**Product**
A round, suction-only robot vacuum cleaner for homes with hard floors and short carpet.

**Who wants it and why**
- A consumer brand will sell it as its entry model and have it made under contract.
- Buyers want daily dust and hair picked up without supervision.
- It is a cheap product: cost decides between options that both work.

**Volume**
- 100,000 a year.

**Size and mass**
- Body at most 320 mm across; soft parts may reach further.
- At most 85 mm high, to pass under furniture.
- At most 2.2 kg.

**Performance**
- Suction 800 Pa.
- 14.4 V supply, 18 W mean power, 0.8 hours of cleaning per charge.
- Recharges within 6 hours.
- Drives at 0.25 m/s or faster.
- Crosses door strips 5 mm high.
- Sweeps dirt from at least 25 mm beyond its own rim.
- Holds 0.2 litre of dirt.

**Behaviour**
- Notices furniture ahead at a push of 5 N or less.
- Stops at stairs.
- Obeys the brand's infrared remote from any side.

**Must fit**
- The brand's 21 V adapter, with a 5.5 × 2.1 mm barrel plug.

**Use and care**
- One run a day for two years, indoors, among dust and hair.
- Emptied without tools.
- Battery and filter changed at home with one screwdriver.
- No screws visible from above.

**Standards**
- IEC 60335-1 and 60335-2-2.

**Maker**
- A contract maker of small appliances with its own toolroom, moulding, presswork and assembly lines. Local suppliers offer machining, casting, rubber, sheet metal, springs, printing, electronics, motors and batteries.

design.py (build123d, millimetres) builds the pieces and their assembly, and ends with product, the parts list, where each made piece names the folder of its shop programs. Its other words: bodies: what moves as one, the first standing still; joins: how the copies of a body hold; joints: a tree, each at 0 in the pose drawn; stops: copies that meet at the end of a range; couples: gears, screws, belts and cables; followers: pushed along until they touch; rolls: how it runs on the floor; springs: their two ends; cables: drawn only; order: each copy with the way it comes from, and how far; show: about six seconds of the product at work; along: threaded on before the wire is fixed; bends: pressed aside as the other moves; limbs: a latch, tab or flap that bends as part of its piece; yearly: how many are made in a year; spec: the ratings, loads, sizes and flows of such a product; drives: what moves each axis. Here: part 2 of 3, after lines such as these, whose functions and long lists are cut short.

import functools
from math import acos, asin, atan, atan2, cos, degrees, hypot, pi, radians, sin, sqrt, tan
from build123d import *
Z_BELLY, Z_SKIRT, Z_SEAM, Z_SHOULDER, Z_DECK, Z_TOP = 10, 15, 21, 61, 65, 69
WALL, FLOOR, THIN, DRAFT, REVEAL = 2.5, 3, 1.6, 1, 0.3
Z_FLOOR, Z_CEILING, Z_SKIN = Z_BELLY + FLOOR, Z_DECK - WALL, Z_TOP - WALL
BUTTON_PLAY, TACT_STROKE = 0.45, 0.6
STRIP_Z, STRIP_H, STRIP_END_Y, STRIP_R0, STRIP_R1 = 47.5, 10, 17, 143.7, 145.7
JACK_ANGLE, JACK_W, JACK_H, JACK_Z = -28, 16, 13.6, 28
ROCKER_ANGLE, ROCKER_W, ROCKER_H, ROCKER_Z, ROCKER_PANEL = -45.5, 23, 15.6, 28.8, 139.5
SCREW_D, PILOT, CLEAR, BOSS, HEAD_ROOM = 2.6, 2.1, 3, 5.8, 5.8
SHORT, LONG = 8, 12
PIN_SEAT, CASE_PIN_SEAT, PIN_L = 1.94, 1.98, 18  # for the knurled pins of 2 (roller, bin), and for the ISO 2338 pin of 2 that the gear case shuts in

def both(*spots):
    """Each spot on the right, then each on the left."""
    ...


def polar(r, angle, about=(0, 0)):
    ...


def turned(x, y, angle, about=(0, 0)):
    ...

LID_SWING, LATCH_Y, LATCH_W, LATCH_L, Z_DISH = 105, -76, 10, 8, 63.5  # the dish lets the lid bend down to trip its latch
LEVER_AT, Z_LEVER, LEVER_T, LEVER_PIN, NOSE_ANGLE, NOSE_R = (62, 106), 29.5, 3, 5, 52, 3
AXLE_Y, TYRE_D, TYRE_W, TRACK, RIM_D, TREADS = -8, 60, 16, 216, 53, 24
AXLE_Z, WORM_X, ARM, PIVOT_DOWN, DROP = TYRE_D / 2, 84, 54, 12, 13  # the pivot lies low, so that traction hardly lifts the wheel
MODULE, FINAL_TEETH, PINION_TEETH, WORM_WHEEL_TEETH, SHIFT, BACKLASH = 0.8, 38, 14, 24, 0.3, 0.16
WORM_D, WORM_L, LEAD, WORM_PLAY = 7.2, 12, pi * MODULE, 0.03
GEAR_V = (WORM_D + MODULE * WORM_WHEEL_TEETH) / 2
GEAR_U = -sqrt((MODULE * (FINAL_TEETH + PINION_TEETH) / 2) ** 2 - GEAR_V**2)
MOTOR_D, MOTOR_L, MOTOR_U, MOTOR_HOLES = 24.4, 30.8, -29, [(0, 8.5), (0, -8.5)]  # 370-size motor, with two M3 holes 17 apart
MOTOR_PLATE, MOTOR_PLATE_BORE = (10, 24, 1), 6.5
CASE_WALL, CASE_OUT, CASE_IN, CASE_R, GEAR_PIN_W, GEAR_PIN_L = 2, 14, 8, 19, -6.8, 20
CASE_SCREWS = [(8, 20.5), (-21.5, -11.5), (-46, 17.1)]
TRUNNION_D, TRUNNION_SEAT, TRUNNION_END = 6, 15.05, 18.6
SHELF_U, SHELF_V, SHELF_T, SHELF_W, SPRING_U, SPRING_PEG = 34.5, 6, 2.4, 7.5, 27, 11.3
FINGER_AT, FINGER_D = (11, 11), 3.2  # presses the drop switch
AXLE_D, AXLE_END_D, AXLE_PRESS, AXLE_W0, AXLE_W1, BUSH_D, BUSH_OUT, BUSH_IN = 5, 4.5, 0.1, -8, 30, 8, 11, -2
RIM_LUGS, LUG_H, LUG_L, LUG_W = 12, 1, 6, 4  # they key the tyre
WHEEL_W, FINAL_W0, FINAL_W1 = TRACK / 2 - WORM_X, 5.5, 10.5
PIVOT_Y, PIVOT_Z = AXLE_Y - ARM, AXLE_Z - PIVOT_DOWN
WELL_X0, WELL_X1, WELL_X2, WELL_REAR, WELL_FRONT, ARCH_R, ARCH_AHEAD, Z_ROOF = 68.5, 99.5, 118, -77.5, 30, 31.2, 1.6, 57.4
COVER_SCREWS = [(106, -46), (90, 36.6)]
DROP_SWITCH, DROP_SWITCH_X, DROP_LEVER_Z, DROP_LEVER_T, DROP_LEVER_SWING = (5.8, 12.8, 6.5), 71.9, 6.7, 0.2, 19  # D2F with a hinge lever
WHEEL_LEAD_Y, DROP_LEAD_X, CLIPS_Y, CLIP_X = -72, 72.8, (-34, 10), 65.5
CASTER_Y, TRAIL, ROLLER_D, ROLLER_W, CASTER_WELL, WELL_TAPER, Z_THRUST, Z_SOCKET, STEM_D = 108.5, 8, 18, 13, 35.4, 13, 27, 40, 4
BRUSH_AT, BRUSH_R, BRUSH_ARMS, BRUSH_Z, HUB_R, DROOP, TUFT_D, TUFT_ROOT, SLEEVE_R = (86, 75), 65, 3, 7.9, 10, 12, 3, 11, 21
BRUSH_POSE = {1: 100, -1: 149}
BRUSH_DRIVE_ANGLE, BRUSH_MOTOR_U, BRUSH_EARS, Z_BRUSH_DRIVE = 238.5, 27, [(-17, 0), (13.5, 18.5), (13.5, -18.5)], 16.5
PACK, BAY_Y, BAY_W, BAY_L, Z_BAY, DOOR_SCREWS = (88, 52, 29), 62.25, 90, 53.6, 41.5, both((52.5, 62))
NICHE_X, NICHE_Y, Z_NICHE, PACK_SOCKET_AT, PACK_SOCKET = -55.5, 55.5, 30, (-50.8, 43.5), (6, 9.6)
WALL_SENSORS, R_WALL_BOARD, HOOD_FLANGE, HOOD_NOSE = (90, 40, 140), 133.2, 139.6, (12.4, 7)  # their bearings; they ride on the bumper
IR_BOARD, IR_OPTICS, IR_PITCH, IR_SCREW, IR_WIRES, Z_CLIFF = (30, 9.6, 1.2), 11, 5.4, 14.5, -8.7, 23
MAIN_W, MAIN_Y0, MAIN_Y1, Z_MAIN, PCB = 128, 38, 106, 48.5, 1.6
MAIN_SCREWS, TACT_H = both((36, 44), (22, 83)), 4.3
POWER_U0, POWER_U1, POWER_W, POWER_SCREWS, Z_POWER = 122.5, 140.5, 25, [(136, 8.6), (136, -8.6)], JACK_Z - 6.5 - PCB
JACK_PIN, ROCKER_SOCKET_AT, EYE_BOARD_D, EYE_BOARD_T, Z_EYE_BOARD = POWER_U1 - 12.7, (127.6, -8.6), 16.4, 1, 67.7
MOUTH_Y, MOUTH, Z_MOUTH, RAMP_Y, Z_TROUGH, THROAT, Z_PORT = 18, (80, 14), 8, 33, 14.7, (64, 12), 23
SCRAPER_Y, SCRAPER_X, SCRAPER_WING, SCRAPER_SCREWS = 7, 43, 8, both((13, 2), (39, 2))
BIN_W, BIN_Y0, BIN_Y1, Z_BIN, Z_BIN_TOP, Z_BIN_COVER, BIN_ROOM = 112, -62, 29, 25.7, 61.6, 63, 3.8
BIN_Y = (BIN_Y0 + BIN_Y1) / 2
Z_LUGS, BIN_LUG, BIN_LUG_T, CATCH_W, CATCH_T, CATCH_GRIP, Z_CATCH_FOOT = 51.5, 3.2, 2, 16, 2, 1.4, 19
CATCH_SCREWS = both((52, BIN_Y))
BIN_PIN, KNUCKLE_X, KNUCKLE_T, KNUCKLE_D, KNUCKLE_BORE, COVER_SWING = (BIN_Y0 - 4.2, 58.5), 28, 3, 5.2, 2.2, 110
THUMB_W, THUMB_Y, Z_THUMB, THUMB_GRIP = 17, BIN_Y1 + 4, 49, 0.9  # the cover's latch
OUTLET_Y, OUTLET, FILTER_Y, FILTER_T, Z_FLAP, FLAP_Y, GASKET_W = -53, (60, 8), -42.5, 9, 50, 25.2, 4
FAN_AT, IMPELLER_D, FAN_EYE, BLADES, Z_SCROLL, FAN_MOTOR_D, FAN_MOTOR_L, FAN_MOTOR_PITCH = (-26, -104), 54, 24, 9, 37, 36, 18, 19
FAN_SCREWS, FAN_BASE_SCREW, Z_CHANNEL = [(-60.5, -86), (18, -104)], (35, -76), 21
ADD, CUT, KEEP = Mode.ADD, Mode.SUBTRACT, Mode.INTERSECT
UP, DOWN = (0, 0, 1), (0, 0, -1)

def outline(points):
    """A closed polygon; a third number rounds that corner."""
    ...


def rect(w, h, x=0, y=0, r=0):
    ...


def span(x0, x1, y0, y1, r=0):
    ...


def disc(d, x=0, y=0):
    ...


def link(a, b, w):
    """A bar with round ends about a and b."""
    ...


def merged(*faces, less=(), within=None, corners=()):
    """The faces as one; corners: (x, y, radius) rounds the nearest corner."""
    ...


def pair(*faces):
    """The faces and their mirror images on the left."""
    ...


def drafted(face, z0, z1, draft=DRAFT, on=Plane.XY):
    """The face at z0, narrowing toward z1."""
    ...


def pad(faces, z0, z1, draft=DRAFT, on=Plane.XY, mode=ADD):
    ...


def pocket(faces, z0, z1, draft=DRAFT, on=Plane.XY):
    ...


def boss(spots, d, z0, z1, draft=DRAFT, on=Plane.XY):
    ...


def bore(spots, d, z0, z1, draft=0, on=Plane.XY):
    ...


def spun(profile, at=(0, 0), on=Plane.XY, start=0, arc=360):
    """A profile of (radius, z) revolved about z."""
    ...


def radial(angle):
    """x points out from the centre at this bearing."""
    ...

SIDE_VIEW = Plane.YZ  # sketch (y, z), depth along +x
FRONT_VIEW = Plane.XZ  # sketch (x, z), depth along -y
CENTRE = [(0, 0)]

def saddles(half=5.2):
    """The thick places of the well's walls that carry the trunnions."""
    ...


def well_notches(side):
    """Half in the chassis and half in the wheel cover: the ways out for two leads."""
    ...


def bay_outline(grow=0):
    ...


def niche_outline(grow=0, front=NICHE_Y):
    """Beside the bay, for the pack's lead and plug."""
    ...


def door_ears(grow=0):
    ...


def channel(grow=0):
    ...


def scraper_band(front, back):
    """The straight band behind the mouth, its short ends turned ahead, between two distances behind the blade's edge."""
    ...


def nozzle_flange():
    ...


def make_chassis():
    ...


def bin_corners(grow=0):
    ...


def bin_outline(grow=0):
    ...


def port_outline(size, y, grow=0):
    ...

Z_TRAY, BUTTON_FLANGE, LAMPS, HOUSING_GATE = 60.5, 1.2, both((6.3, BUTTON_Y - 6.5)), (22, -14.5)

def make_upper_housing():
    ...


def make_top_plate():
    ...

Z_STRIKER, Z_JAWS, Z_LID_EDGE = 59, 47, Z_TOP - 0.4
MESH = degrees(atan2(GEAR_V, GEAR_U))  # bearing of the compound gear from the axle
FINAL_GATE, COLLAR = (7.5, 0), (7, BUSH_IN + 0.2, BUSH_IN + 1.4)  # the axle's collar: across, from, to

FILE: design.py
WORM_TIP, WORM_ROOT, WORM_BORE = WORM_D / 2 + MODULE, WORM_D / 2 - 1.25 * MODULE, 1.95
WORM_GROOVE = LEAD / 2 + WORM_PLAY - 2 * 1.25 * MODULE * tan(radians(20))  # width at the root


@functools.cache
def make_worm():
    """Right-handed, one start; on +x a groove lies at half its length."""
    flare = (WORM_TIP + 0.2 - WORM_ROOT) * tan(radians(20))
    groove = Plane.XZ * outline([(WORM_ROOT, -WORM_GROOVE / 2), (WORM_TIP + 0.2, -WORM_GROOVE / 2 - flare), (WORM_TIP + 0.2, WORM_GROOVE / 2 + flare), (WORM_ROOT, WORM_GROOVE / 2)])
    one_turn = Solid.sweep(groove, Edge.make_helix(LEAD, LEAD, WORM_D / 2), is_frenet=True)
    with BuildPart() as part:
        add(spun([(WORM_BORE / 2, 0), (WORM_TIP, 0), (WORM_TIP, WORM_L), (WORM_BORE / 2, WORM_L)], start=100))
        for k in range(-3, 3):
            add(Pos(0, 0, WORM_L / 2 + k * LEAD) * one_turn, mode=CUT)
    return part.part


def gear_chamber(grow):
    r, small = CASE_R - CASE_WALL + grow, MODULE * (WORM_WHEEL_TEETH / 2 + 1) + 1 + grow
    return merged(disc(2 * r), disc(2 * small, GEAR_U, GEAR_V), span(MOTOR_U + CASE_WALL - grow + 0.4, 0, -5.6 - grow, GEAR_V - 3), corners=[(-5, 17.5, 3), (-16.5, -6.5, 1.5)])


ALONG_MOTOR = Plane((0, 0, 0), (0, 0, 1), (1, 0, 0))  # z along the motor's shaft


def motor_room():
    """Cradles the motor's can between two shoulders."""
    back, r = MOTOR_U - MOTOR_L, MOTOR_D / 2 + 0.03
    return spun([(0, back - 3.2), (10, back - 3.2), (10, back - 0.35), (r, back - 0.2), (r, MOTOR_U), (3.3, MOTOR_U + 0.5), (3.3, MOTOR_U + 4), (0, MOTOR_U + 4)], on=ALONG_MOTOR, start=180)


def make_motor_plate():
    """Screwed to the motor's face and held in a slot of the gear case, it takes the motor's torque and the worm's thrust."""
    with BuildPart() as part:
        pad(rect(*MOTOR_PLATE[:2], r=4), 0, MOTOR_PLATE[2], 0)
        bore(CENTRE, MOTOR_PLATE_BORE, 0, MOTOR_PLATE[2])
        bore(MOTOR_HOLES, 3.2, 0, MOTOR_PLATE[2])
    return part.part


def gear_case_half(way, depth):
    """The outer (way 1) or inner (-1) half of the arm, open toward z = 0."""
    shell, back = MOTOR_D / 2 + CASE_WALL, MOTOR_U - MOTOR_L
    barrel = [(0, back - 3), (shell - 0.3, back - 1.8), (shell, back + 2), (shell, MOTOR_U + 1.6), (0, MOTOR_U + 2.8)]
    lugs = [link(at, toward, 6.2) for at, toward in zip(CASE_SCREWS, ((6.6, 17), (-21.5, -6.5), (-46, 13)))]
    pivot, pin, bush = [(-ARM, -PIVOT_DOWN)], [(GEAR_U, GEAR_V)], BUSH_OUT + 1 if way > 0 else BUSH_IN - 1
    with BuildPart() as part:
        pad(gear_chamber(CASE_WALL), 0, way * depth)
        add(spun(barrel, on=ALONG_MOTOR, start=-90 * way, arc=180))
        pad(span(MOTOR_U - 2.5, MOTOR_U + 5.6, -7, 7), 0, way * (MOTOR_PLATE[1] / 2 + 1.7))  # blister over the motor's plate
        pad(lugs, 0, way * (WALL if way > 0 else 7), 0 if way > 0 else DRAFT)
        pad(span(CASE_R - 2, SHELF_U, SHELF_V - SHELF_T, SHELF_V), 0, way * SHELF_W, 0.5)  # nose that carries the spring, on a cross
        r = SPRING_PEG / 2
        peg = spun([(0, SHELF_V - 1), (r, SHELF_V - 1), (r, SHELF_V + 2), (r - 1, SHELF_V + 3.5), (0, SHELF_V + 3.8)], on=Plane((SPRING_U, 0, 0), (0, 0, 1), (0, 1, 0)), start=-90 * way, arc=180)
        add([peg & drafted(rect(w, 12, SPRING_U, SHELF_V), 0, way * deep, 0.5) for w, deep in ((1.6, r + 1), (2 * r + 1, 1))])
        boss(pivot, 8.8, 0, way * TRUNNION_SEAT, 0.6)
        boss(pivot, TRUNNION_D, way * TRUNNION_SEAT, way * TRUNNION_END, 0.5)
        bore(pivot, 3, way * TRUNNION_END, way * 8, DRAFT)
        pocket(gear_chamber(0), 0, way * (depth - CASE_WALL))
        add(motor_room(), mode=CUT)
        pocket(rect(MOTOR_PLATE[2] + 0.45, MOTOR_PLATE[0] + 0.4, MOTOR_U + MOTOR_PLATE[2] / 2 + 0.025), 0, way * (MOTOR_PLATE[1] / 2 + 0.4), 0.6)
        pocket(span(MOTOR_U + 0.5, MOTOR_U + 3.8, -3.1, 3.1), 0, way * 11.6)  # for the heads of its screws
        if way > 0:
            boss(CENTRE, 12, depth - 1, bush + 5)
            boss(pin, 5.4, depth, depth + 0.6, 10)
            bore(pin, 2.04, 0, GEAR_PIN_W + GEAR_PIN_L + 0.2)
            bore(CASE_SCREWS, CLEAR, 0, WALL)
        else:
            boss(CENTRE, 12, CASE_WALL - depth, bush, 2)
            boss([FINGER_AT], FINGER_D + 0.06, -depth, DROP_SWITCH_X - 1.6 - WORM_X, 0.6)
            boss(pin, 5.4, CASE_WALL - depth, -2.2)
            bore(pin, CASE_PIN_SEAT, 0, GEAR_PIN_W)
            bore(CASE_SCREWS, PILOT + 0.06, 0, -7, 0.6)
        bore(CENTRE, BUSH_D - 0.01, bush, bush + way * 5, 0.52)
    return part.part


@functools.cache
def make_right_outer_case():
    return gear_case_half(1, CASE_OUT)


@functools.cache
def make_right_inner_case():
    return gear_case_half(-1, CASE_IN)


def mirrored(piece, plane):
    with BuildPart() as part:
        mirror(piece, plane)
    return part.part


def make_left_outer_case():
    return mirrored(make_right_outer_case(), Plane.XZ)


def make_left_inner_case():
    return mirrored(make_right_inner_case(), Plane.XZ)


AXLE_KNURLS, AXLE_STEP = [(FINAL_W0 - 1.5, FINAL_W1), (AXLE_W1 - 6.5, AXLE_W1 - 1)], BUSH_OUT + 6.3
AXLE_PROFILE = [(0, AXLE_W0), (AXLE_D / 2 - 0.4, AXLE_W0), (AXLE_D / 2, AXLE_W0 + 0.4), (AXLE_D / 2, COLLAR[1]), (COLLAR[0] / 2, COLLAR[1]), (COLLAR[0] / 2, COLLAR[2]), (AXLE_D / 2, COLLAR[2]),
                (AXLE_D / 2, AXLE_STEP), (AXLE_END_D / 2, AXLE_STEP + 0.6), (AXLE_END_D / 2, AXLE_W1 - 0.4), (AXLE_END_D / 2 - 0.4, AXLE_W1), (0, AXLE_W1)]


def make_axle():
    # The wheel's end is thinner, so that its knurl, 4.7 over the crests, passes the gear and the bush. Both knurls are drawn plain
    with BuildPart() as part:
        add(spun(AXLE_PROFILE))
    return part.part


def rim_lugs(grow=0):
    """Round the middle of the rim; the tyre has a pocket for each."""
    r, half = RIM_D / 2, LUG_W / 2 + grow
    section = [(r - 1.5, WHEEL_W - half), (r + LUG_H - 0.1 + grow, WHEEL_W - half), (r + LUG_H + grow, WHEEL_W), (r + LUG_H - 0.1 + grow, WHEEL_W + half), (r - 1.5, WHEEL_W + half)]
    arc = degrees((LUG_L + 2 * grow) / r)
    return [spun(section, start=k * 360 / RIM_LUGS - arc / 2, arc=arc) for k in range(RIM_LUGS)]


def make_wheel():
    r, inner, outer, hub = RIM_D / 2, WHEEL_W - TYRE_W / 2, WHEEL_W + TYRE_W / 2, BUSH_OUT + 6.6
    end, seat = AXLE_END_D / 2, (AXLE_END_D - AXLE_PRESS) / 2
    with BuildPart() as part:
        add(spun([(0, outer), (r - 0.5, outer), (r - 0.1, outer - 0.5), (r, WHEEL_W), (r - 0.1, inner + 0.5), (r - 0.5, inner), (r - 1.9, inner), (r - 2.2, outer - 2),
                  (4.6, outer - 2), (4.4, hub), (end + 0.45, hub), (end + 0.15, hub + 0.5), (end + 0.08, AXLE_W1 - 7), (seat, AXLE_W1 - 6.5), (seat, AXLE_W1), (0, AXLE_W1)]))
        pad([radial(60 * k) * span(3.6, r - 1, -0.7, 0.7) for k in range(6)], outer - 2, hub + 1, 0.5)
        add(rim_lugs())
    return part.part


def make_tyre():
    inner, outer, r, seat = WHEEL_W - TYRE_W / 2, WHEEL_W + TYRE_W / 2, TYRE_D / 2, RIM_D / 2 - 0.6
    with BuildPart() as part:
        add(spun([(seat + 0.1, inner), (r - 0.6, inner), (r - 0.08, inner + 0.6), (r, WHEEL_W), (r - 0.08, outer - 0.6), (r - 0.6, outer), (seat - 0.1, outer)]))
        for row, end in enumerate((inner, outer)):  # two staggered rows of grooves
            pocket([radial((k + row / 2 + 0.25) * 360 / TREADS) * span(r - 1.3, r + 1, -1.3, 1.3) for k in range(TREADS)], end, WHEEL_W)
        add(rim_lugs(0.05), mode=CUT)
    return part.part


@functools.cache
def make_right_wheel_cover():
    arch = lambda grow: drafted(merged(link((AXLE_Y, AXLE_Z), (AXLE_Y + ARCH_AHEAD, AXLE_Z), 2 * (ARCH_R + grow)), within=span(-60, 60, AXLE_Z, 80)), WELL_X1 - 3 - grow, WELL_X2 + 3, 0, SIDE_VIEW)
    sides = lambda grow: drafted(span(WELL_X1 - 2 - grow, WELL_X2 + grow, -60, 60), AXLE_Z, 80)
    box = lambda grow: span(WELL_X0 - grow, WELL_X1 + grow, WELL_REAR - grow, WELL_FRONT + grow, 2 + grow)
    (x0, y0), (x1, y1) = COVER_SCREWS
    with BuildPart() as part:
        pad(box(THIN), AXLE_Z, Z_ROOF + THIN)
        add(arch(THIN) & sides(THIN))
        pad(saddles(), AXLE_Z, AXLE_Z + 6)
        pad(saddles(TRUNNION_D / 2), AXLE_Z, PIVOT_Z + TRUNNION_D / 2 + 0.125, 0.6)  # fingers that shut the trunnions' slots
        pad([span(CLIP_X - 3, WELL_X0 - 0.7, y - 1, y + 1) for y in CLIPS_Y], AXLE_Z, Z_ROOF - 1.4, 0.5)  # forks that carry the leads
        pocket([rect(2.7, 3, CLIP_X, y) for y in CLIPS_Y], Z_ROOF - 1.4, 46.4, 0.5)
        pad([link((x0, y0), (x0 - 3, y0 + 3), 7), link((x1, y1), (x1, y1 - 4), 7)], AXLE_Z, AXLE_Z + 2, 0)
        add([drafted(box(0), AXLE_Z, Z_ROOF), arch(0) & sides(0)], mode=CUT)
        pad(span(WORM_X - 7, WORM_X + 7, AXLE_Y - 0.9, AXLE_Y + 0.9), Z_ROOF, AXLE_Z + CASE_R)  # upper stop of the arm
        boss([(WORM_X, AXLE_Y + SPRING_U)], SPRING_PEG + 0.4, Z_ROOF, Z_ROOF - 3, 5)  # spring seat
        bore([(WORM_X, AXLE_Y + SPRING_U)], SPRING_PEG - 2.6, Z_ROOF - 3, Z_ROOF)
        add(well_notches(1), mode=CUT)
        bore(COVER_SCREWS, CLEAR, AXLE_Z, AXLE_Z + 2)
    return part.part


def make_left_wheel_cover():
    return mirrored(make_right_wheel_cover(), Plane.YZ)


# ======== Caster
Z_FORK, ROLLER_Z, CHEEK = ROLLER_D + 2, ROLLER_D / 2, ROLLER_W / 2 + 0.4
STEM_PROFILE = [(0, Z_FORK - 1.3), (3, Z_FORK - 1.3), (3.3, Z_FORK - 1), (3.3, Z_FORK), (STEM_D / 2, Z_FORK), (STEM_D / 2, Z_SOCKET + 2.2), (STEM_D / 2 - 0.4, Z_SOCKET + 2.6), (0, Z_SOCKET + 2.6)]
CLIP_GROOVE = (3.2, Z_SOCKET + 0.2, Z_SOCKET + 0.85)  # for a DIN 6799 3.2 clip
SKID_R, SKID_Y, Z_SKID, Z_SKID_RIM = 16, 3.6, 1.2, 11.2  # a cone about the stem: its radius, its back, its tip and its rim
FORK_R = 14  # the fork's rear corners are rounded to this about the stem, so that they clear the well


def over_skid(rise, r=SKID_R):
    """What lies above the cone that lifts the roller onto a sill."""
    return spun([(0, Z_SKID + rise), (SKID_R, Z_SKID_RIM + rise), *[(r, Z_SKID_RIM + rise)] * (r > SKID_R), (r, Z_FORK), (0, Z_FORK)], start=-90)


def make_caster_fork():
    x, front, swept = CHEEK + 2.6, SKID_Y + 2, disc(2 * FORK_R)
    cheek = merged(disc(7, -TRAIL, ROLLER_Z), outline([(-TRAIL - 3.5, ROLLER_Z), (-TRAIL + 0.8, ROLLER_Z - 3.4), (SKID_Y + 1, ROLLER_Z), (SKID_Y + 1, Z_FORK), (-TRAIL - 3.6, Z_FORK)]))
    with BuildPart() as part:
        pad(merged(span(-x, x, -TRAIL - 3.6, front), within=swept), Z_FORK, Z_FORK + 2.2, 0)
        pocket(span(-CHEEK + 1, CHEEK - 1, -20, -TRAIL + 2), Z_FORK, Z_FORK + 2.2, 0)
        add([drafted(cheek, k * CHEEK, k * x, 0, SIDE_VIEW) & drafted(merged(span(k * CHEEK, k * x, -20, 20), within=swept), Z_FORK, 4, 0.6) for k in (1, -1)])
        add(drafted(outline([(SKID_Y + 0.2, 0), (front + 0.2, 0), (front, Z_FORK), (SKID_Y, Z_FORK)]), -20, 20, 0, SIDE_VIEW) & drafted(span(-x, x, -20, 20), Z_FORK, 0, -0.6) & over_skid(0))
        add((over_skid(0) - over_skid(2.2, 20)) & drafted(span(-20, 20, SKID_Y, 20), Z_FORK, 0, 0.6))
        boss(CENTRE, 8.4, Z_FORK + 2.2, Z_THRUST - 0.6)
        boss(CENTRE, 5.8, Z_THRUST - 0.6, Z_THRUST, 0)  # a small thrust face swivels freely
        bore(CENTRE, STEM_D - 0.06, Z_FORK, Z_THRUST)
        bore([(-TRAIL, ROLLER_Z)], PIN_SEAT, -12, 12, on=SIDE_VIEW)
    return part.part


def make_caster_roller():
    r, w = ROLLER_D / 2, ROLLER_W / 2
    half = [(1.1, w), (2.6, w), (2.75, 1), (r - 2.6, 1), (r - 2.9 + 0.45, w - 0.3)]
    with BuildPart() as part:
        with BuildSketch(Plane.XZ):
            with BuildLine():
                Polyline((r - 1.2, w - 0.3), *half[::-1], *[(x, -z) for x, z in half], (r - 1.2, 0.3 - w))
                ThreePointArc((r - 1.2, w - 0.3), (r, 0), (r - 1.2, 0.3 - w))
            make_face()
        revolve(axis=Axis.Z)
    return part.part


def make_caster_stem():
    d, z0, z1 = CLIP_GROOVE
    with BuildPart() as part:
        add(spun(STEM_PROFILE))
        add(spun([(d / 2, z0), (3, z0), (3, z1), (d / 2, z1)]), mode=CUT)
    return part.part


# ======== Side brush
HEX_AF, Z_HEX, Z_HUB = 5, 7.6, 4.8
tuft_z = lambda r: BRUSH_Z - (r - HUB_R) * tan(radians(DROOP))  # the sleeves aim the tufts down, so that they press on the floor
ARM_PLANES = [Plane((0, 0, tuft_z(0)), (*polar(1, a + 90), 0), (*polar(1, a), -tan(radians(DROOP)))) for a in (k * 360 / BRUSH_ARMS for k in range(BRUSH_ARMS))]


def hexagon(af):
    return outline([polar(af / sqrt(3), 60 * k) for k in range(6)])


def make_brush_hub():
    with BuildPart() as part:
        add(spun([(0, Z_HUB + 1.2), (3, Z_HUB + 1.2), (3.2, Z_HUB), (HUB_R - 0.4, Z_HUB, 1.5), (HUB_R, BRUSH_Z), (HUB_R - 0.4, BRUSH_Z + 3, 1.5), (4.8, BRUSH_Z + 3), (4.6, Z_HEX + 4.8), (0, Z_HEX + 4.8)]))
        for on in ARM_PLANES:
            add(drafted(disc(5), HUB_R - 1, SLEEVE_R + 2, 0, on) & drafted(disc(2 * SLEEVE_R), 0, Z_FLOOR, 0))
            bore(CENTRE, TUFT_D, TUFT_ROOT, SLEEVE_R + 2, on=on)
        add(spun([(4.9, Z_HUB), (8, Z_HUB), (7.9, BRUSH_Z + 1), (5, BRUSH_Z + 1)]), mode=CUT)
        pocket(hexagon(HEX_AF + 0.1), Z_HEX + 5, Z_HEX, 0.5)
        bore(CENTRE, CLEAR, Z_HUB, Z_HEX)
    return part.part


def make_bristle_tuft():
    def section(x, w, h, z):
        ring = [(w / 2 * cos(pi * k / 14) * (1 - 0.1 * (k % 2)), h / 2 * sin(pi * k / 14) * (1 - 0.4 * (k % 2))) for k in range(28)]
        return Plane((x, 0, z), (0, 1, 0), (1, 0, 0)) * outline(ring)
    with BuildPart() as part:
        loft([section(SLEEVE_R, 2.9, 2.9, tuft_z(SLEEVE_R)), section(42, 6.5, 2.4, tuft_z(42) + 0.2), section(BRUSH_R, 13, 2, 1)], ruled=True)
        boss(CENTRE, TUFT_D, TUFT_ROOT, SLEEVE_R + 1, 0, ARM_PLANES[0])
    return part.part


# ======== Air path
Z_FLANGE, SCRAPER_T, CLAMP_T, SPACER_D, SPACER_H = Z_TROUGH - 2, 1.2, 1.5, 5, 1
Z_CLAMP = Z_FLANGE - SPACER_H - CLAMP_T
CLAMP_OUTLINE = [(x, y, 1) for x, y in scraper_band(1.8, 9)]


def make_nozzle():
    ring = lambda size, grow, z: Pos(0, 0, z) * rect(size[0] + 2 * grow, size[1] + 2 * grow, 0, MOUTH_Y, 2 + grow)
    x, lip = MOUTH[0] / 2 + THIN, MOUTH_Y + MOUTH[1] / 2 + THIN
    ramp = outline([(0, Z_MOUTH), (lip, Z_MOUTH), (RAMP_Y, Z_BELLY + 0.2), (RAMP_Y, Z_FLANGE), (0, Z_FLANGE)])  # it slides over sills
    with BuildPart() as part:
        pad(merged(nozzle_flange(), ring(MOUTH, THIN, 0)), Z_FLANGE, Z_TROUGH, 0)
        body = outline([(-x, lip - MOUTH[1] - 2 * THIN, 2 + THIN), (x, lip - MOUTH[1] - 2 * THIN, 2 + THIN), (x, RAMP_Y), (-x, RAMP_Y)])
        add(drafted(body, Z_FLANGE, Z_MOUTH, 0.6) & drafted(ramp, -50, 50, 0, SIDE_VIEW))
        pocket(outline([(lip + 0.1, Z_MOUTH + 1.7), (RAMP_Y - 1.5, Z_BELLY + 1.4), (RAMP_Y - 1.5, Z_FLANGE), (lip, Z_FLANGE)]), THIN - x, x - THIN, 0, SIDE_VIEW)
        loft([ring(MOUTH, THIN, Z_TROUGH), ring(THROAT, THIN, Z_PORT - 2)])
        loft([ring(MOUTH, 0, Z_MOUTH), ring(MOUTH, -0.1, Z_TROUGH - 1.2), ring(THROAT, 0.05, Z_PORT - 2.8), ring(THROAT, 0, Z_PORT - 2)], ruled=True, mode=CUT)
        boss(SCRAPER_SCREWS, SPACER_D, Z_FLANGE, Z_FLANGE - SPACER_H, 0)  # the clamp seats on these, and squeezes the scraper by a sixth
        bore(SCRAPER_SCREWS, CLEAR, Z_FLANGE - SPACER_H, Z_TROUGH)
    return part.part


def make_scraper():
    with BuildPart() as part:
        pad(outline(scraper_band(0, 9)), Z_FLANGE, Z_FLANGE - SCRAPER_T, 0)
        pad(outline(scraper_band(0, 1.4)), Z_FLANGE - SCRAPER_T, 0.6, 1)
        bore(SCRAPER_SCREWS, SPACER_D + 0.2, Z_FLANGE - SCRAPER_T, Z_FLANGE)
    return part.part


def make_scraper_clamp():
    with BuildPart() as part:
        pad(outline(CLAMP_OUTLINE), 0, CLAMP_T, 0)
        bore(SCRAPER_SCREWS, CLEAR, 0, CLAMP_T)
    return part.part


PORT_GASKET_T, COVER_GASKET_T, FILTER_SEAL = 4, 2, (5, 32, 2)


def port_gasket(size):
    with BuildPart() as part:
        pad(port_outline(size, 0, GASKET_W), 0, PORT_GASKET_T, 0)
        pocket(port_outline(size, 0), 0, PORT_GASKET_T, 0)
    return part.part


def make_inlet_gasket():
    return port_gasket(THROAT)


def make_outlet_gasket():
    return port_gasket(OUTLET)


Z_BIN_FLOOR, BIN_RIM, Z_RAILS, RAIL_X = Z_BIN + THIN, 1.45, 60, (51, 48.5)  # the filter's rails end further out ahead of it than behind it
bin_inside = lambda z: BIN_W / 2 - BIN_RIM - (Z_BIN_TOP - z) * tan(radians(DRAFT))  # half the clear width at this height
KNUCKLES = [KNUCKLE_X, KNUCKLE_X + PIN_L - KNUCKLE_T]
COVER_KNUCKLES = [KNUCKLES[0] + KNUCKLE_T + 0.2, KNUCKLES[1] - KNUCKLE_T - 0.2]
COVER_STOP = turned(BIN_Y0 - 0.05 - BIN_PIN[0], Z_BIN_COVER + THIN - BIN_PIN[1], COVER_SWING, BIN_PIN)  # the rear edge of the open cover


def knuckles(profile, places, z0):
    """Plates of this side view, right and left, that narrow away from z0."""
    bands = [span(k * x, k * (x + KNUCKLE_T), -100, 0) for x in places for k in (1, -1)]
    blank = drafted(profile, -BIN_W / 2, BIN_W / 2, 0, SIDE_VIEW)
    return [blank & drafted(band, z0, z1, 0.6) for band in bands for z1 in (Z_TOP, z0 - 5)[:1 + (profile.bounding_box().min.Y < z0 - 0.1)]]


def hinge_pins(d):
    return [drafted(disc(d, *BIN_PIN), k * (KNUCKLE_X - 0.2), k * 100, 0, SIDE_VIEW) for k in (1, -1)]


@functools.cache
def make_dust_bin():
    w, back, y, tail = THROAT[0] / 2, MOUTH_Y - THROAT[1] / 2, FILTER_Y - FILTER_T / 2 - 1.15, COVER_STOP[0] - 0.8
    with BuildPart() as part:
        pad(bin_outline(), Z_LUGS, Z_BIN)
        pad(bin_outline(), Z_LUGS, Z_BIN_TOP)
        # lugs for the two catches and for the cover's latch; knuckles, whose tails stop the open cover
        pad(pair(span(BIN_W / 2 - 1, BIN_W / 2 + BIN_LUG, BIN_Y - 15, BIN_Y + 15, 1)), Z_LUGS, Z_LUGS + BIN_LUG_T, 0)
        tip = BIN_Y1 + 0.6 + THUMB_GRIP
        pad(outline([(BIN_Y1 - 0.5, Z_LUGS), (tip, Z_LUGS), (tip, Z_LUGS + 0.6), (BIN_Y1 - 0.5, Z_LUGS + 4.4)]), -3.3, 3.3, 0, SIDE_VIEW)
        add(knuckles(merged(disc(KNUCKLE_D, *BIN_PIN), outline([(tail - 0.15, Z_LUGS), (BIN_Y0 + 0.8, Z_LUGS), (BIN_Y0 + 0.8, COVER_STOP[1]), (tail, COVER_STOP[1])])), KNUCKLES, Z_LUGS))
        add(hinge_pins(PIN_SEAT), mode=CUT)
        pocket(bin_outline(-BIN_RIM), Z_BIN_TOP, Z_BIN_FLOOR)
        # chimney of the inlet, with the flap's saddles
        pad(pair(span(w, w + 1.9, back - 1.9, BIN_Y1 - 1.2)), Z_BIN_FLOOR, Z_FLAP + 3, 0.5)
        pad(span(-w - 1, w + 1, back - 1.9, back), Z_BIN_FLOOR, Z_FLAP, 0.5)
        for side in (1, -1):
            pocket(link((FLAP_Y, Z_FLAP + 1.2), (FLAP_Y, Z_FLAP + 6), 2.6), side * (w - 1), side * (w + 3), 0, SIDE_VIEW)
        # rails of the filter; the rear ones lead its seals in and squeeze them
        pad(pair(span(RAIL_X[0], BIN_W / 2 - 1.1, FILTER_Y + FILTER_T / 2, FILTER_Y + FILTER_T / 2 + 1.5)), Z_BIN_FLOOR, Z_RAILS, 0.5)
        pad(pair(span(RAIL_X[1], BIN_W / 2 - 1.1, y - 2, y)), Z_BIN_FLOOR, Z_RAILS, 0.5)
        pocket(outline([(y, Z_RAILS - 3), (y, Z_RAILS), (y - 1, Z_RAILS)]), -bin_inside(Z_RAILS - 3), bin_inside(Z_RAILS - 3), 0, SIDE_VIEW)
        pocket([rect(THROAT[0] - 0.4, THROAT[1] - 0.4, 0, MOUTH_Y, 2), port_outline(OUTLET, OUTLET_Y + 0.4, -0.4)], Z_BIN, Z_BIN_FLOOR, 0)
    return part.part


def cover_room():
    return drafted(bin_outline(0.2), BIN_PIN[1], Z_BIN_COVER)


def latch_notch(back=BIN_Y1 + 0.2):
    """Steel passes through this to form the loop of the latch."""
    return drafted(span(-THUMB_W / 2 - 2, THUMB_W / 2 + 2, back, THUMB_Y + 5), Z_BIN_COVER + THIN, Z_THUMB + 0.6, 2.1)


def make_bin_cover():
    """Hinged at the rear; a thumb pulls the loop at the front off its lug."""
    top, y, (pin_y, pin_z), r = Z_BIN_COVER + THIN, BIN_Y1, BIN_PIN, KNUCKLE_D / 2
    latch = outline([(y + 0.15, top), (y + 0.69, Z_THUMB), (THUMB_Y, Z_THUMB), (THUMB_Y, Z_THUMB + 1.2), (y + 1.85, Z_THUMB + 1.8), (y + 1.45, top)])
    knuckle = merged(disc(KNUCKLE_D, *BIN_PIN), outline([(pin_y - r, pin_z), (pin_y + r, pin_z), (pin_y + r - 0.1, Z_BIN_COVER), (BIN_Y0 + 0.5, Z_BIN_COVER), (BIN_Y0 + 0.5, top), (pin_y - r + 0.1, top)]))
    grips = [rect(30, 13, 0, BIN_Y + k * 10.5, 5) for k in (-1, 1)]
    with BuildPart() as part:
        pad(bin_outline(1.45), pin_z, top)
        add([cover_room(), latch_notch(), latch_notch(BIN_Y1 - 2) & drafted(bin_outline(4), Z_BIN_COVER, pin_z, 0)], mode=CUT)
        pocket(pair(span(KNUCKLE_X - 0.4, KNUCKLE_X + PIN_L + 0.4, BIN_Y0 - 5, BIN_Y0 - 0.05)), pin_z, top, 0)
        add(knuckles(knuckle, COVER_KNUCKLES, pin_z))
        add(hinge_pins(KNUCKLE_BORE), mode=CUT)
        add((drafted(latch, -THUMB_W, THUMB_W, 0, SIDE_VIEW) & drafted(rect(THUMB_W, 40, 0, y), Z_THUMB, top, 0.6)) - drafted(rect(8.2, 20, 0, y), top, Z_LUGS))
        # two finger wells to lift the bin by
        pad([rect(30 + 2 * THIN, 13 + 2 * THIN, 0, BIN_Y + k * 10.5, 5 + THIN) for k in (-1, 1)], Z_BIN_COVER, top - 9 - THIN, 3)
        pocket(grips, top, top - 9, 3)
    return part.part


CATCH_X, CATCH_TOE, CATCH_FOOT_T = BIN_W / 2 + BIN_LUG + 0.3, CATCH_SCREWS[0][0] - 4.5, 2.2


def make_bin_catch():
    """Holds the bin down on its gaskets; a finger on the sloping top bends it outward."""
    x0, x1, foot, barb, top = CATCH_X, CATCH_X + CATCH_T, Z_CATCH_FOOT + CATCH_FOOT_T, Z_LUGS + BIN_LUG_T, Z_DECK + 0.3
    tip = x0 - 0.3 - CATCH_GRIP
    side = outline([(CATCH_TOE, Z_CATCH_FOOT), (x1, Z_CATCH_FOOT, 1.5), (x1, top - 5.8), (x1 + 3.5, top - 2.3), (x1 + 3.5, top), (x1 + 1.9, top), (x1 + 1.9, top - 1.4), (x0, top - 5.3),
                    (x0, barb + 4), (tip, barb + 0.6), (tip, barb), (x0, barb), (x0, foot, 1), (CATCH_TOE, foot)])
    with BuildPart() as part:
        for way in (1, -1):
            pad(side, 0, way * CATCH_W / 2, 0.5, FRONT_VIEW)
        bore([(CATCH_SCREWS[0][0], 0)], CLEAR, Z_CATCH_FOOT - 1, foot + 1)
    return part.part


# A window ahead of the filter and one behind it: the gasket bears only on the bin's thin rim and on a narrow bar
COVER_GASKET_HOLES = [[*bin_corners(-3)[:2], *[(k * (BIN_W / 2 - 3), FILTER_Y - 1.25, 1) for k in (1, -1)]], [*[(k * (BIN_W / 2 - 3), FILTER_Y + 1.25, 1) for k in (-1, 1)], *bin_corners(-3)[2:]]]


def make_cover_gasket():
    with BuildPart() as part:
        pad(bin_outline(), 0, COVER_GASKET_T, 0)
        pocket([outline(hole) for hole in COVER_GASKET_HOLES], 0, COVER_GASKET_T, 0)
    return part.part

def make_inlet_flap():
    w = THROAT[0] / 2 - 0.2
    with BuildPart() as part:
        pad(span(-w, w, MOUTH_Y - THROAT[1] / 2 - 2, FLAP_Y), Z_FLAP, Z_FLAP + 1.2, 0)
        boss([(FLAP_Y, Z_FLAP + 1.2)], 2.3, -w - 2.2, w + 2.2, 0, SIDE_VIEW)
    return part.part


Z_KEEPER = Z_FLAP + 3
KEEPER_Y = BIN_Y1 - BIN_W / 2 + bin_inside(Z_KEEPER)  # against the front wall


def make_flap_keeper():
    """Shuts the flap's saddles, so that it stays in when the bin is emptied."""
    w = THROAT[0] / 2
    with BuildPart() as part:
        pad(merged(span(-w - 1.8, w + 1.8, FLAP_Y + 0.2, KEEPER_Y), *pair(span(w + 0.2, w + 1.8, MOUTH_Y, KEEPER_Y))), Z_KEEPER, Z_KEEPER + 2.2, 0)
    return part.part


FILTER_W, FILTER_H, FILTER_Z = 100, 25, (Z_BIN_FLOOR + Z_BIN_TOP) / 2
FILTER_TAB = (32, FILTER_H / 2 + 1.2, 6)  # x, y, and how far it stands out


def make_filter_frame():
    """Lies on its mesh side, z = 0; y is up in the bin."""
    h = (Z_BIN_TOP - Z_BIN_FLOOR) / 2
    edge = [(k * (bin_inside(FILTER_Z + j * h) - 0.15), j * h) for k, j in ((-1, -1), (1, -1), (1, 1), (-1, 1))]
    with BuildPart() as part:
        pad(outline(edge), 0, FILTER_T - 0.1, 0.5)
        pocket(rect(FILTER_W + 0.2, FILTER_H + 0.2), FILTER_T, 1.4, 0.6)
        pocket([rect(FILTER_W / 2 - 3, FILTER_H / 2 - 2.2, i * (FILTER_W / 4 - 0.75), j * (FILTER_H / 4 - 0.35)) for i in (-1, 1) for j in (-1, 1)], 0, 1.4, 0)
        # two keys, which land on the rear rails if it is put in back to front, and two tabs to lift it by
        pad(pair(span(RAIL_X[1] + 0.4, RAIL_X[0] - 0.4, 0.3 - h, FILTER_H / 2)), 0, -2, 0)
        pad(pair(rect(14, 1.8, *FILTER_TAB[:2])), 0, -FILTER_TAB[2], 0.5)
    return part.part


def make_filter_seal():
    with BuildPart() as part:
        pad(rect(*FILTER_SEAL[:2], r=0.5), 0, FILTER_SEAL[2], 0)
    return part.part


def volute(grow):
    """The fan's spiral room and its outlet toward the rear, about the impeller's axis."""
    at = lambda a: polar(IMPELLER_D / 2 + 2 + 8 * (305 - a) / 305 + grow, a)
    end = -138 - FAN_AT[1] - (0 if grow else 4)
    with BuildSketch() as sketch:
        with BuildLine():
            last = 305 if not grow else 300
            ThreePointArc(at(0), at(50), at(100))
            ThreePointArc(at(100), at(150), at(200))
            ThreePointArc(at(200), at(250), at(last))
            Polyline(at(last), (at(last)[0] - 3, end), (at(0)[0] + 3, end), at(0))
        make_face()
    return Pos(*FAN_AT) * sketch.face()


FAN_MOTOR_SCREWS = [(FAN_AT[0] + k * FAN_MOTOR_PITCH / 2, FAN_AT[1]) for k in (1, -1)]
fan_ears = lambda: [link(at, ((at[0] * 5 + FAN_AT[0]) / 6, (at[1] * 5 + FAN_AT[1]) / 6), 7.4) for at in FAN_SCREWS]


def make_fan_base():
    with BuildPart() as part:
        pad(merged(outline([(39, -43, 4), (39, -80, 4), (15, -104), (-46, -104), (-46, -43, 4)]), volute(2.4), *fan_ears()), Z_CHANNEL, Z_PORT, 0)
        pad(merged(channel(-2.2), less=[channel(-3.4)]), Z_CHANNEL, Z_CHANNEL - 1.5, 0)  # lip that laps the channel's wall
        add(spun([(0, Z_CHANNEL), (FAN_EYE / 2 + 1.2, Z_CHANNEL), (FAN_EYE / 2, Z_CHANNEL + 1.2), (FAN_EYE / 2, Z_PORT), (0, Z_PORT)], FAN_AT), mode=CUT)
        pocket(port_outline(OUTLET, OUTLET_Y), Z_CHANNEL, Z_PORT, 0)
        bore([*FAN_SCREWS, FAN_BASE_SCREW], CLEAR, Z_CHANNEL, Z_PORT)
    return part.part


def make_fan_scroll():
    with BuildPart() as part:
        pad(volute(2), Z_PORT, Z_SCROLL + 2)
        pad(fan_ears(), Z_PORT, Z_PORT + 2, 0)
        pocket(volute(0), Z_PORT, Z_SCROLL)
        bore([FAN_AT], 10.1, Z_SCROLL, Z_SCROLL + 2)
        bore(FAN_MOTOR_SCREWS, 3.3, Z_SCROLL, Z_SCROLL + 2)
        bore(FAN_SCREWS, CLEAR, Z_PORT, Z_PORT + 2)
    return part.part


Z_DISC, Z_FAN_HUB = 32, 26


def make_impeller():
    r = IMPELLER_D / 2
    with BuildSketch() as blade:  # swept back, for a clockwise run
        with BuildLine() as line:
            ThreePointArc(polar(12, 0), polar(19, 24), polar(r - 1, 42))
        SlotArc(line.edge(), 1.3)
    with BuildPart() as part:
        add(spun([(1.47, Z_FAN_HUB), (3.2, Z_FAN_HUB), (3.6, Z_DISC, 2), (r, Z_DISC), (r, Z_DISC + 1.5), (3.5, Z_DISC + 1.5), (3.4, Z_SCROLL - 1), (1.9, Z_SCROLL - 1), (1.47, Z_SCROLL - 1.5)]))
        pad([radial(360 * k / BLADES) * blade.face() for k in range(BLADES)], Z_DISC, Z_PORT + 0.8)
    return part.part


# ======== Small mouldings and boards
def make_battery_door():
    with BuildPart() as part:
        pad(merged(bay_outline(-0.3), niche_outline(-0.3), span(NICHE_X + 0.9, -BAY_W / 2, NICHE_Y - 4, BAY_Y), *door_ears()), Z_BELLY, Z_BELLY + 2.2, 0)
        boss(DOOR_SCREWS, 8.8, Z_BELLY + 2.2, Z_BELLY + 4.4, 0)
        bore(DOOR_SCREWS, HEAD_ROOM, Z_BELLY, Z_BELLY + 2.4)
        bore(DOOR_SCREWS, CLEAR, Z_BELLY, Z_BELLY + 4.4)
    return part.part


def make_cliff_sensor_hood():
    """Emitter and receiver each have an open black tunnel; these narrow toward each other, so that the two beams cross at the floor."""
    seat, mouth, lens = Z_CLIFF - THIN, Z_BELLY + 0.2, Z_CLIFF - 6.6
    tunnel = outline([(0.6, Z_CLIFF), (5.3, Z_CLIFF), (5.2, lens), (3.9, mouth), (0.75, mouth)])
    with BuildPart() as part:
        pad(rect(13.2, 6.6, r=1), seat, mouth, 0.6)
        pad(span(-7, IR_SCREW + 3.5, -4.2, 4.2, 1), seat, Z_CLIFF, 0)
        add([drafted(f, -3, 3, 0, FRONT_VIEW) & drafted(rect(20, 4.5), Z_CLIFF, mouth, 0.6) for f in pair(tunnel)], mode=CUT)
        pocket(span(6.7, 11.2, -2.9, 2.9), seat, Z_CLIFF, 0)
        bore([(IR_SCREW, 0)], CLEAR, seat, Z_CLIFF)
    return part.part


FELT = (6.2, 16, 1.5)


def make_felt_washer():
    with BuildPart() as part:
        boss(CENTRE, FELT[1], 0, FELT[2], 0)
        bore(CENTRE, FELT[0], 0, FELT[2])
    return part.part


def bare_board(face, thickness, holes=()):
    with BuildPart() as part:
        pad(face, 0, thickness, 0)
        if holes:
            bore(holes, CLEAR, 0, thickness)
    return part.part


MAIN_OUTLINE = (-MAIN_W / 2, MAIN_W / 2, MAIN_Y0, MAIN_Y1, 3)
POWER_OUTLINE = (POWER_U0, POWER_U1, -POWER_W / 2, POWER_W / 2, 1)
IR_OUTLINE = (-IR_OPTICS, IR_BOARD[0] - IR_OPTICS, -IR_BOARD[1] / 2, IR_BOARD[1] / 2, 1)


def make_main_board():
    return bare_board(span(*MAIN_OUTLINE), PCB, MAIN_SCREWS)


def make_power_board():
    tags = [link((u, -1), (u, 1), 1) for u in (JACK_PIN, JACK_PIN + 6)] + [link((JACK_PIN + 2, 4.7), (JACK_PIN + 4, 4.7), 1)]  # slots for a DC-005 socket
    return bare_board(merged(span(*POWER_OUTLINE), less=tags), PCB, POWER_SCREWS)


def make_infrared_board():
    return bare_board(span(*IR_OUTLINE), IR_BOARD[2], [(IR_SCREW, 0)])


def receiver_outline():
    return merged(disc(EYE_BOARD_D), less=[rect(2, 2.2, 0, EYE_BOARD_D / 2, 0.5)])


def make_receiver_board():
    return bare_board(receiver_outline(), EYE_BOARD_T)


# Springs: wire, outside, active coils, free length, fitted length
WHEEL_SPRING = (0.8, 13.5, 16, 53, Z_ROOF - AXLE_Z - SHELF_V)
BUMPER_SPRING = (0.35, 5, 7, 17, LEVER_AT[0] - 2 - BAY_W / 2 - 1.68)
BUTTON_SPRING = (0.4, 6, 4, 9.5, Z_TOP - 1.8 - Z_TRAY)


def tube(outer, inner, length):
    with BuildPart() as part:
        boss(CENTRE, outer, 0, length, 0)
        bore(CENTRE, inner, 0, length)
    return part.part


def coil(wire, outer, coils, free, fitted):
    # The room that a coil spring takes as fitted
    return tube(outer, outer - 2 * wire, fitted)


def make_wheel_spring():
    return coil(*WHEEL_SPRING)


def make_bumper_spring():
    return coil(*BUMPER_SPRING)


def make_button_spring():
    return coil(*BUTTON_SPRING)


# ======== Bought parts, to their catalogue sizes
def round_part(profile):
    with BuildPart() as part:
        add(spun(profile))
    return part.part


def pan_screw(d, length, head, height, point):
    with BuildPart() as part:
        add(spun([(0, -length), (point[0] / 2, -length), (d / 2, point[1] - length), (d / 2, 0), (head / 2, 0), (head / 2, height * 0.55), (head / 3, height), (0, height)]))
        pocket([rect(d, 0.6), rect(0.6, d)], height, height * 0.5, 0)
    return part.part


def make_tapping_screw(length):
    return pan_screw(SCREW_D, length, 4.9, 2.16, (0.5, 2.08))


def make_motor_screw(length):
    return pan_screw(3, length, 5.6, 2.4, (2.3, 0.36))


def make_dowel(length):
    return round_part([(0, 0), (0.8, 0), (1, 0.2), (1, length - 0.2), (0.8, length), (0, length)])


def make_e_clip():
    with BuildPart() as part:
        pad(merged(disc(7), less=[disc(CLIP_GROOVE[0]), span(0, 4, -1.35, 1.35)]), 0, 0.6, 0)
    return part.part


def make_bush():
    """Flange from z = 0 to 1."""
    return round_part([(AXLE_D / 2 + 0.03, 0), (BUSH_D / 2 + 1, 0), (BUSH_D / 2 + 1, 1), (BUSH_D / 2, 1), (BUSH_D / 2, 5.7), (BUSH_D / 2 - 0.3, 6), (AXLE_D / 2 + 0.03, 6)])


def make_wheel_motor():
    """Face on z = 0; the Hall encoder's board is at the tail."""
    r, z = MOTOR_D / 2, -MOTOR_L
    with BuildPart() as part:
        add(spun([(1.03, 1.7), (3.2, 1.7), (3.2, 0), (r, 0, 0.3), (r, z, 0.3), (4.5, z), (4.5, z - 2.8), (9, z - 2.8), (9, z - 4.6), (1.03, z - 4.6), (1.03, z + 5), (8.3, z + 5), (8.3, -4.5), (1.03, -4.5)]))
        bore(MOTOR_HOLES, 3, 0, -3.8)
    return part.part


def make_wheel_motor_rotor():
    z = -MOTOR_L - 5.3
    return round_part([(0, 17), (0.8, 17), (1, 16.7), (1, -4.7), (8, -4.7), (8, 5.2 - MOTOR_L), (1, 5.2 - MOTOR_L), (1, z), (6, z), (6, z - 2.5), (0, z - 2.5)])


Z_BRUSH_MOTOR = Z_BRUSH_DRIVE + 28.5


def make_brush_gearmotor():
    z, can = Z_BRUSH_DRIVE, [(BRUSH_MOTOR_U, 0)]
    with BuildPart() as part:
        pad(link((0, 0), can[0], 27), z, z + 11, 0)
        pad([link(at, (max(at[0], 0), 0), 6.4) for at in BRUSH_EARS], z + 3, z + 5, 0)
        boss(can, MOTOR_D, z + 11, Z_BRUSH_MOTOR, 0)
        boss(can, 9, Z_BRUSH_MOTOR, Z_BRUSH_MOTOR + 2.4, 0)
        bore(CENTRE, 6.08, z, z + 9.2)
        bore(BRUSH_EARS, CLEAR, z + 3, z + 5)
    return part.part


def make_brush_shaft():
    with BuildPart() as part:
        boss(CENTRE, 6, Z_HEX + 5.2, Z_BRUSH_DRIVE + 9, 0)
        pad(hexagon(HEX_AF), Z_HEX, Z_HEX + 5.2, 0)
        bore(CENTRE, PILOT, Z_HEX, Z_HEX + 8)
    return part.part


def make_fan_motor():
    """Face on z = 0, shaft downward."""
    r = FAN_MOTOR_D / 2
    with BuildPart() as part:
        add(spun([(1.53, -1.5), (5, -1.5), (5, 0), (r, 0, 1), (r, FAN_MOTOR_L, 1.5), (0, FAN_MOTOR_L), (0, FAN_MOTOR_L - 1), (r - 2.5, FAN_MOTOR_L - 1), (r - 2.5, 9), (1.53, 9)]))
        bore(both((FAN_MOTOR_PITCH / 2, 0)), 3, 0, 5.5)
    return part.part


def make_fan_motor_rotor():
    z = Z_FAN_HUB - Z_SCROLL - 2
    return round_part([(0, z), (1.2, z), (1.5, z + 0.3), (1.5, 9.2), (FAN_MOTOR_D / 2 - 3, 9.2), (FAN_MOTOR_D / 2 - 3, FAN_MOTOR_L - 1.2), (0, FAN_MOTOR_L - 1.2)])


def make_battery():
    """Two layers of six AA cells in a shrink sleeve."""
    w, l, h = PACK
    with BuildPart() as part:
        pad(rect(w, h, 0, h / 2, 7.2), -l / 2, l / 2, 0, FRONT_VIEW)
        fillet(part.edges().group_by(Axis.Y)[0] + part.edges().group_by(Axis.Y)[-1], 1.8)
    return part.part


Z_PACK_PLUG, Z_PACK_SOCKET = Z_NICHE - 10, Z_NICHE + 10


def make_pack_socket():
    """Snaps into the niche's roof from below."""
    w, l = PACK_SOCKET
    with BuildPart() as part:
        pad(rect(w, l), Z_NICHE - 4, Z_PACK_SOCKET, 0)
        pad(rect(w + 1, l + 2), Z_NICHE - 1, Z_NICHE, 0)
        pad([outline([(k * (l / 2 - 0.1), Z_NICHE + 2), (k * (l / 2 + 0.55), Z_NICHE + 2), (k * (l / 2 - 0.1), Z_NICHE + 6)]) for k in (1, -1)], -1.5, 1.5, 0, SIDE_VIEW)
        pocket(merged(rect(w - 1.8, l - 1.6), less=[rect(1, 1, w / 2 - 1.4, l / 2 - 1.3)]), Z_NICHE - 4, Z_NICHE + 3, 0)
    return part.part


def make_pack_plug():
    """A cut corner keys it."""
    w, l = PACK_SOCKET
    with BuildPart() as part:
        pad(rect(w, l), Z_PACK_PLUG, Z_NICHE - 4, 0)
        pad(merged(rect(w - 1.9, l - 1.7), less=[rect(1.1, 1.1, w / 2 - 1.4, l / 2 - 1.3)]), Z_NICHE - 4, Z_NICHE + 3, 0)
    return part.part


def make_rocker_switch():
    with BuildPart() as part:
        pad(rect(21, 15), 0, 2, 0)
        pad(rect(19, 12.7), -11, 0, 0)
        pad(rect(7.8, 4.8), -17.1, -11, 0)
        pad(outline([(-8.3, 2), (8.3, 2), (8.3, 5.09), (-8.3, 3.08)]), -5, 5, 0, FRONT_VIEW)
    return part.part


def make_charging_jack():
    """For a 5.5 x 2.1 barrel plug; x points out of the robot, and it stands on its board at z = 0."""
    with BuildPart() as part:
        pad(span(-14, 0, -4.5, 4.5), 0, 11, 0)
        pad(span(0, 2, -7.6, 7.6), -0.3, 12.8, 0)
        bore([(0, 6.5)], 6.3, 2, -8, on=SIDE_VIEW)
        boss([(0, 6.5)], 2, -8, 0, 0, SIDE_VIEW)
    return part.part


DROP_LEVER_Y = 0.6 - DROP_SWITCH[1] / 2  # its hinge


def make_drop_switch():
    w, l, h = DROP_SWITCH
    with BuildPart() as part:
        pad(rect(w, l), 0, h, 0)
        pad(pair(span(1.6, w / 2, -l / 2, DROP_LEVER_Y + 0.8)), h, DROP_LEVER_Z + 0.6, 0)
        pad([rect(0.9, 0.4, 0, k * 5.08) for k in (-1, 0, 1)], 0, -3.5, 0)
        bore([(DROP_LEVER_Y, DROP_LEVER_Z)], 0.46, -2.4, 2.4, on=SIDE_VIEW)
        bore([(DROP_LEVER_Y, DROP_LEVER_Z)], 0.6, -1.6, 1.6, on=SIDE_VIEW)
    return part.part


def make_drop_lever():
    """Free, its tip stands 11 over the switch's base; it trips at 8.3, and the arm presses it level, to 6.8."""
    hinge_at = (DROP_LEVER_Y, DROP_LEVER_Z)
    with BuildPart() as part:
        pad(link(hinge_at, polar(DROP_SWITCH[1], DROP_LEVER_SWING, hinge_at), DROP_LEVER_T), -1.5, 1.5, 0, SIDE_VIEW)
        boss([hinge_at], 0.4, -2.3, 2.3, 0, SIDE_VIEW)
    return part.part


def make_rocker_socket():
    """JST B2B-XH-A, standing on its board."""
    with BuildPart() as part:
        pad(rect(7.4, 5.75), 0, 7, 0)
        pocket(merged(rect(5.8, 4.2), span(-1.9, 1.9, 2, 2.5)), 7, 2.2, 0)
    return part.part


def make_rocker_plug():
    """JST XHP-2; its rib keys it."""
    with BuildPart() as part:
        pad(merged(rect(5.82, 4.22), span(-1.8, 1.8, 2, 2.45)), 2.2, 7, 0)
        pad(rect(7.3, 4.1), 7, 9.8, 0)
    return part.part


def make_tact_switch():
    with BuildPart() as part:
        pad(rect(6, 6), 0, 3.4, 0)
        bore(CENTRE, 4.5, 2.1 - TACT_STROKE, 2.9)
        bore(CENTRE, 3.5, 2.9, 3.4)
    return part.part


def make_tact_plunger():
    return round_part([(0, 2.1), (2.2, 2.1), (2.2, 2.9), (1.7, 2.9), (1.7, TACT_H), (0, TACT_H)])


def make_light_gate():
    with BuildPart() as part:
        pad(rect(6.4, 13.8), 0, -11, 0)
        pocket(rect(7, 5.2), -2.8, -11, 0)
    return part.part


def make_lid_latch():
    w, l = LATCH_W - 0.1, LATCH_L - 0.1
    with BuildPart() as part:
        pad(rect(w, l), Z_JAWS - 2, Z_DISH, 0)
        pad(rect(w + 3, l + 2), Z_DISH, Z_DISH + 0.9, 0)
        pad(pair(outline([(w / 2 - 0.1, Z_DISH - WALL - 4), (w / 2 + 0.45, Z_DISH - WALL), (w / 2 - 0.1, Z_DISH - WALL)])), -2, 2, 0, FRONT_VIEW)
        pocket(rect(w - 2, l - 2), Z_JAWS - 1, Z_DECK + 1, 0)
    return part.part


def make_latch_jaws():
    z = Z_STRIKER
    jaw = [(2, Z_JAWS), (2.7, Z_JAWS), (2.7, z + 4), (2.2, z + 4), (1.2, z + 2.9), (1.2, z + 2.4), (2, z + 1.4)]
    with BuildPart() as part:
        pad(rect(LATCH_W - 2.1, LATCH_L - 2.1), Z_JAWS - 1, Z_JAWS, 0)
        pad(pair(outline(jaw)), -1.5, 1.5, 0, FRONT_VIEW)
    return part.part


def make_filter_mesh():
    with BuildPart() as part:
        pad(rect(FILTER_W - 0.2, FILTER_H - 0.2), 1.4, 1.7, 0)
    return part.part


def make_pleated_filter():
    pleats, w = 24, FILTER_W / 2 - 1
    fold = lambda lift: [(-w + w * k / pleats, 1.9 + lift + 5.6 * (k % 2)) for k in range(2 * pleats + 1)]
    with BuildPart() as part:
        pad(rect(FILTER_W, FILTER_H), 1.7, FILTER_T - 0.1, 0)
        pocket(rect(FILTER_W - 2, FILTER_H - 2), 1.7, FILTER_T, 0)
        pad(outline(fold(0) + fold(1.2)[::-1]), 1 - FILTER_H / 2, FILTER_H / 2 - 1, 0, FRONT_VIEW)
    return part.part


# ======== The main board's sockets: series, ways, the edge that it faces, and its place along that edge
SOCKETS = {"battery": ("XH", 3, 180, 59.6), "power": ("XH", 4, 0, 61), "fan": ("XH", 2, 180, 99.6),
           **{f"{hand} {use}": ("PH", ways, facing, y) for hand, facing in (("right", 0), ("left", 180)) for use, ways, y in (("wheel", 5, 46.5), ("drop", 3, 72.5), ("brush", 2, 80.6), ("cliff", 4, 89.7))},
           "left wall": ("PH", 4, 90, -24), "front cliff": ("PH", 4, 90, -12), "front wall": ("PH", 4, 90, 0), "receiver": ("PH", 3, 90, 12), "right wall": ("PH", 4, 90, 24)}
SERIES = {"PH": (2, 4.8, 6), "XH": (2.5, 6.1, 7)}  # JST pitch, and the height and depth of a side-entry socket
CONNECTORS = {"Fan": ["fan"], "Battery": ["battery"], "Power": ["power"], "Brush": ["right brush", "left brush"], "Receiver": ["receiver"], "Drop switch": ["right drop", "left drop"],
              "Sensor": ["right cliff", "left cliff", "front cliff", "right wall", "left wall", "front wall"], "Wheel": ["right wheel", "left wheel"]}
PLUG_OUT = 2


def socket_mouth(name):
    _, _, facing, along = SOCKETS[name]
    return (along, MAIN_Y1) if facing == 90 else (polar(MAIN_W / 2, facing)[0], along)


def plug_nose(series, ways, grow=0):
    pitch, height, _ = SERIES[series]
    return rect(pitch * (ways + 1) - 1.4 + 2 * grow, height - 1.2 + 2 * grow, 0, height / 2)


def make_socket(series, ways):
    pitch, height, depth = SERIES[series]
    with BuildPart() as part:
        pad(span(-depth, 0, -pitch * (ways + 1) / 2, pitch * (ways + 1) / 2), 0, height, 0)
        pocket(plug_nose(series, ways), 0, 1.6 - depth, 0, SIDE_VIEW)
    return part.part


def make_plug(series, ways):
    pitch, height, depth = SERIES[series]
    with BuildPart() as part:
        pad(rect(pitch * (ways + 1), height - 0.4, 0, height / 2), 0, PLUG_OUT, 0, SIDE_VIEW)
        pad(plug_nose(series, ways, 0.01), 0, 1.8 - depth, 0, SIDE_VIEW)
    return part.part


def at_sockets(make, use):
    piece = make(*SOCKETS[CONNECTORS[use][0]][:2])
    return [Location((*socket_mouth(n), Z_MAIN + PCB), (0, 0, SOCKETS[n][2])) * piece for n in CONNECTORS[use]]


# ======== Places
SIDES = (1, -1)


def at_height(spots, z):
    return [Location((x, y, z)) for x, y in spots]


def from_below(spots, z):
    return [Location((x, y, z), (180, 0, 0)) for x, y in spots]


def module(side, u=0, v=0, w=0, turn=0):
    """A place in the right (1) or left (-1) wheel module."""
    return Plane((side * (WORM_X + w), AXLE_Y + u, AXLE_Z + v), (0, 1, 0), (side, 0, 0)).location * Rot(0, 0, side * turn)


def on_motor(side, u):
    return Plane((side * WORM_X, AXLE_Y + u, AXLE_Z), UP, (0, 1, 0)).location


def brush_place(side, turn=0):
    return Location((side * BRUSH_AT[0], BRUSH_AT[1], 0), (0, 0, BRUSH_POSE[side] + turn))


def cliff_board(r, angle, side):
    return Plane((*polar(r, angle), Z_CLIFF + IR_BOARD[2]), (*polar(side, angle - 90), 0), DOWN).location


def wall_board(angle):
    return Plane((*polar(R_WALL_BOARD - IR_BOARD[2], angle), STRIP_Z), (*polar(1, angle - 90), 0), (*polar(1, angle), 0)).location


FINAL_PHASE = MESH - (0.5 - (MESH + 180) * PINION_TEETH / 360 % 1) * 360 / FINAL_TEETH
IN_PLACE = Location()
ROCKER_PLACE = Plane((*polar(ROCKER_PANEL + 0.12, ROCKER_ANGLE), ROCKER_Z), (*polar(1, ROCKER_ANGLE + 90), 0), (*polar(1, ROCKER_ANGLE), 0)).location
FILTER_PLACE = Plane((0, FILTER_Y + FILTER_T / 2 - 0.05, FILTER_Z), (1, 0, 0), (0, -1, 0)).location
ROCKER_SOCKET_PLACE = Location((*turned(*ROCKER_SOCKET_AT, JACK_ANGLE), Z_POWER + PCB), (0, 0, JACK_ANGLE))
SPRING_X, SPRING_Z = LEVER_AT[0] - 2, Z_LEVER + LEVER_T / 2

if __name__ == "__main__":
    screw, long_screw, ir_board = make_tapping_screw(SHORT), make_tapping_screw(LONG), make_infrared_board()

    def each(piece, places):
        return [place * piece for place in places]

    assembly = Compound(children=[
        IN_PLACE * make_chassis(),  # Chassis-1
        IN_PLACE * make_upper_housing(),  # Upper housing-1
        IN_PLACE * make_top_plate(),  # Top plate-1
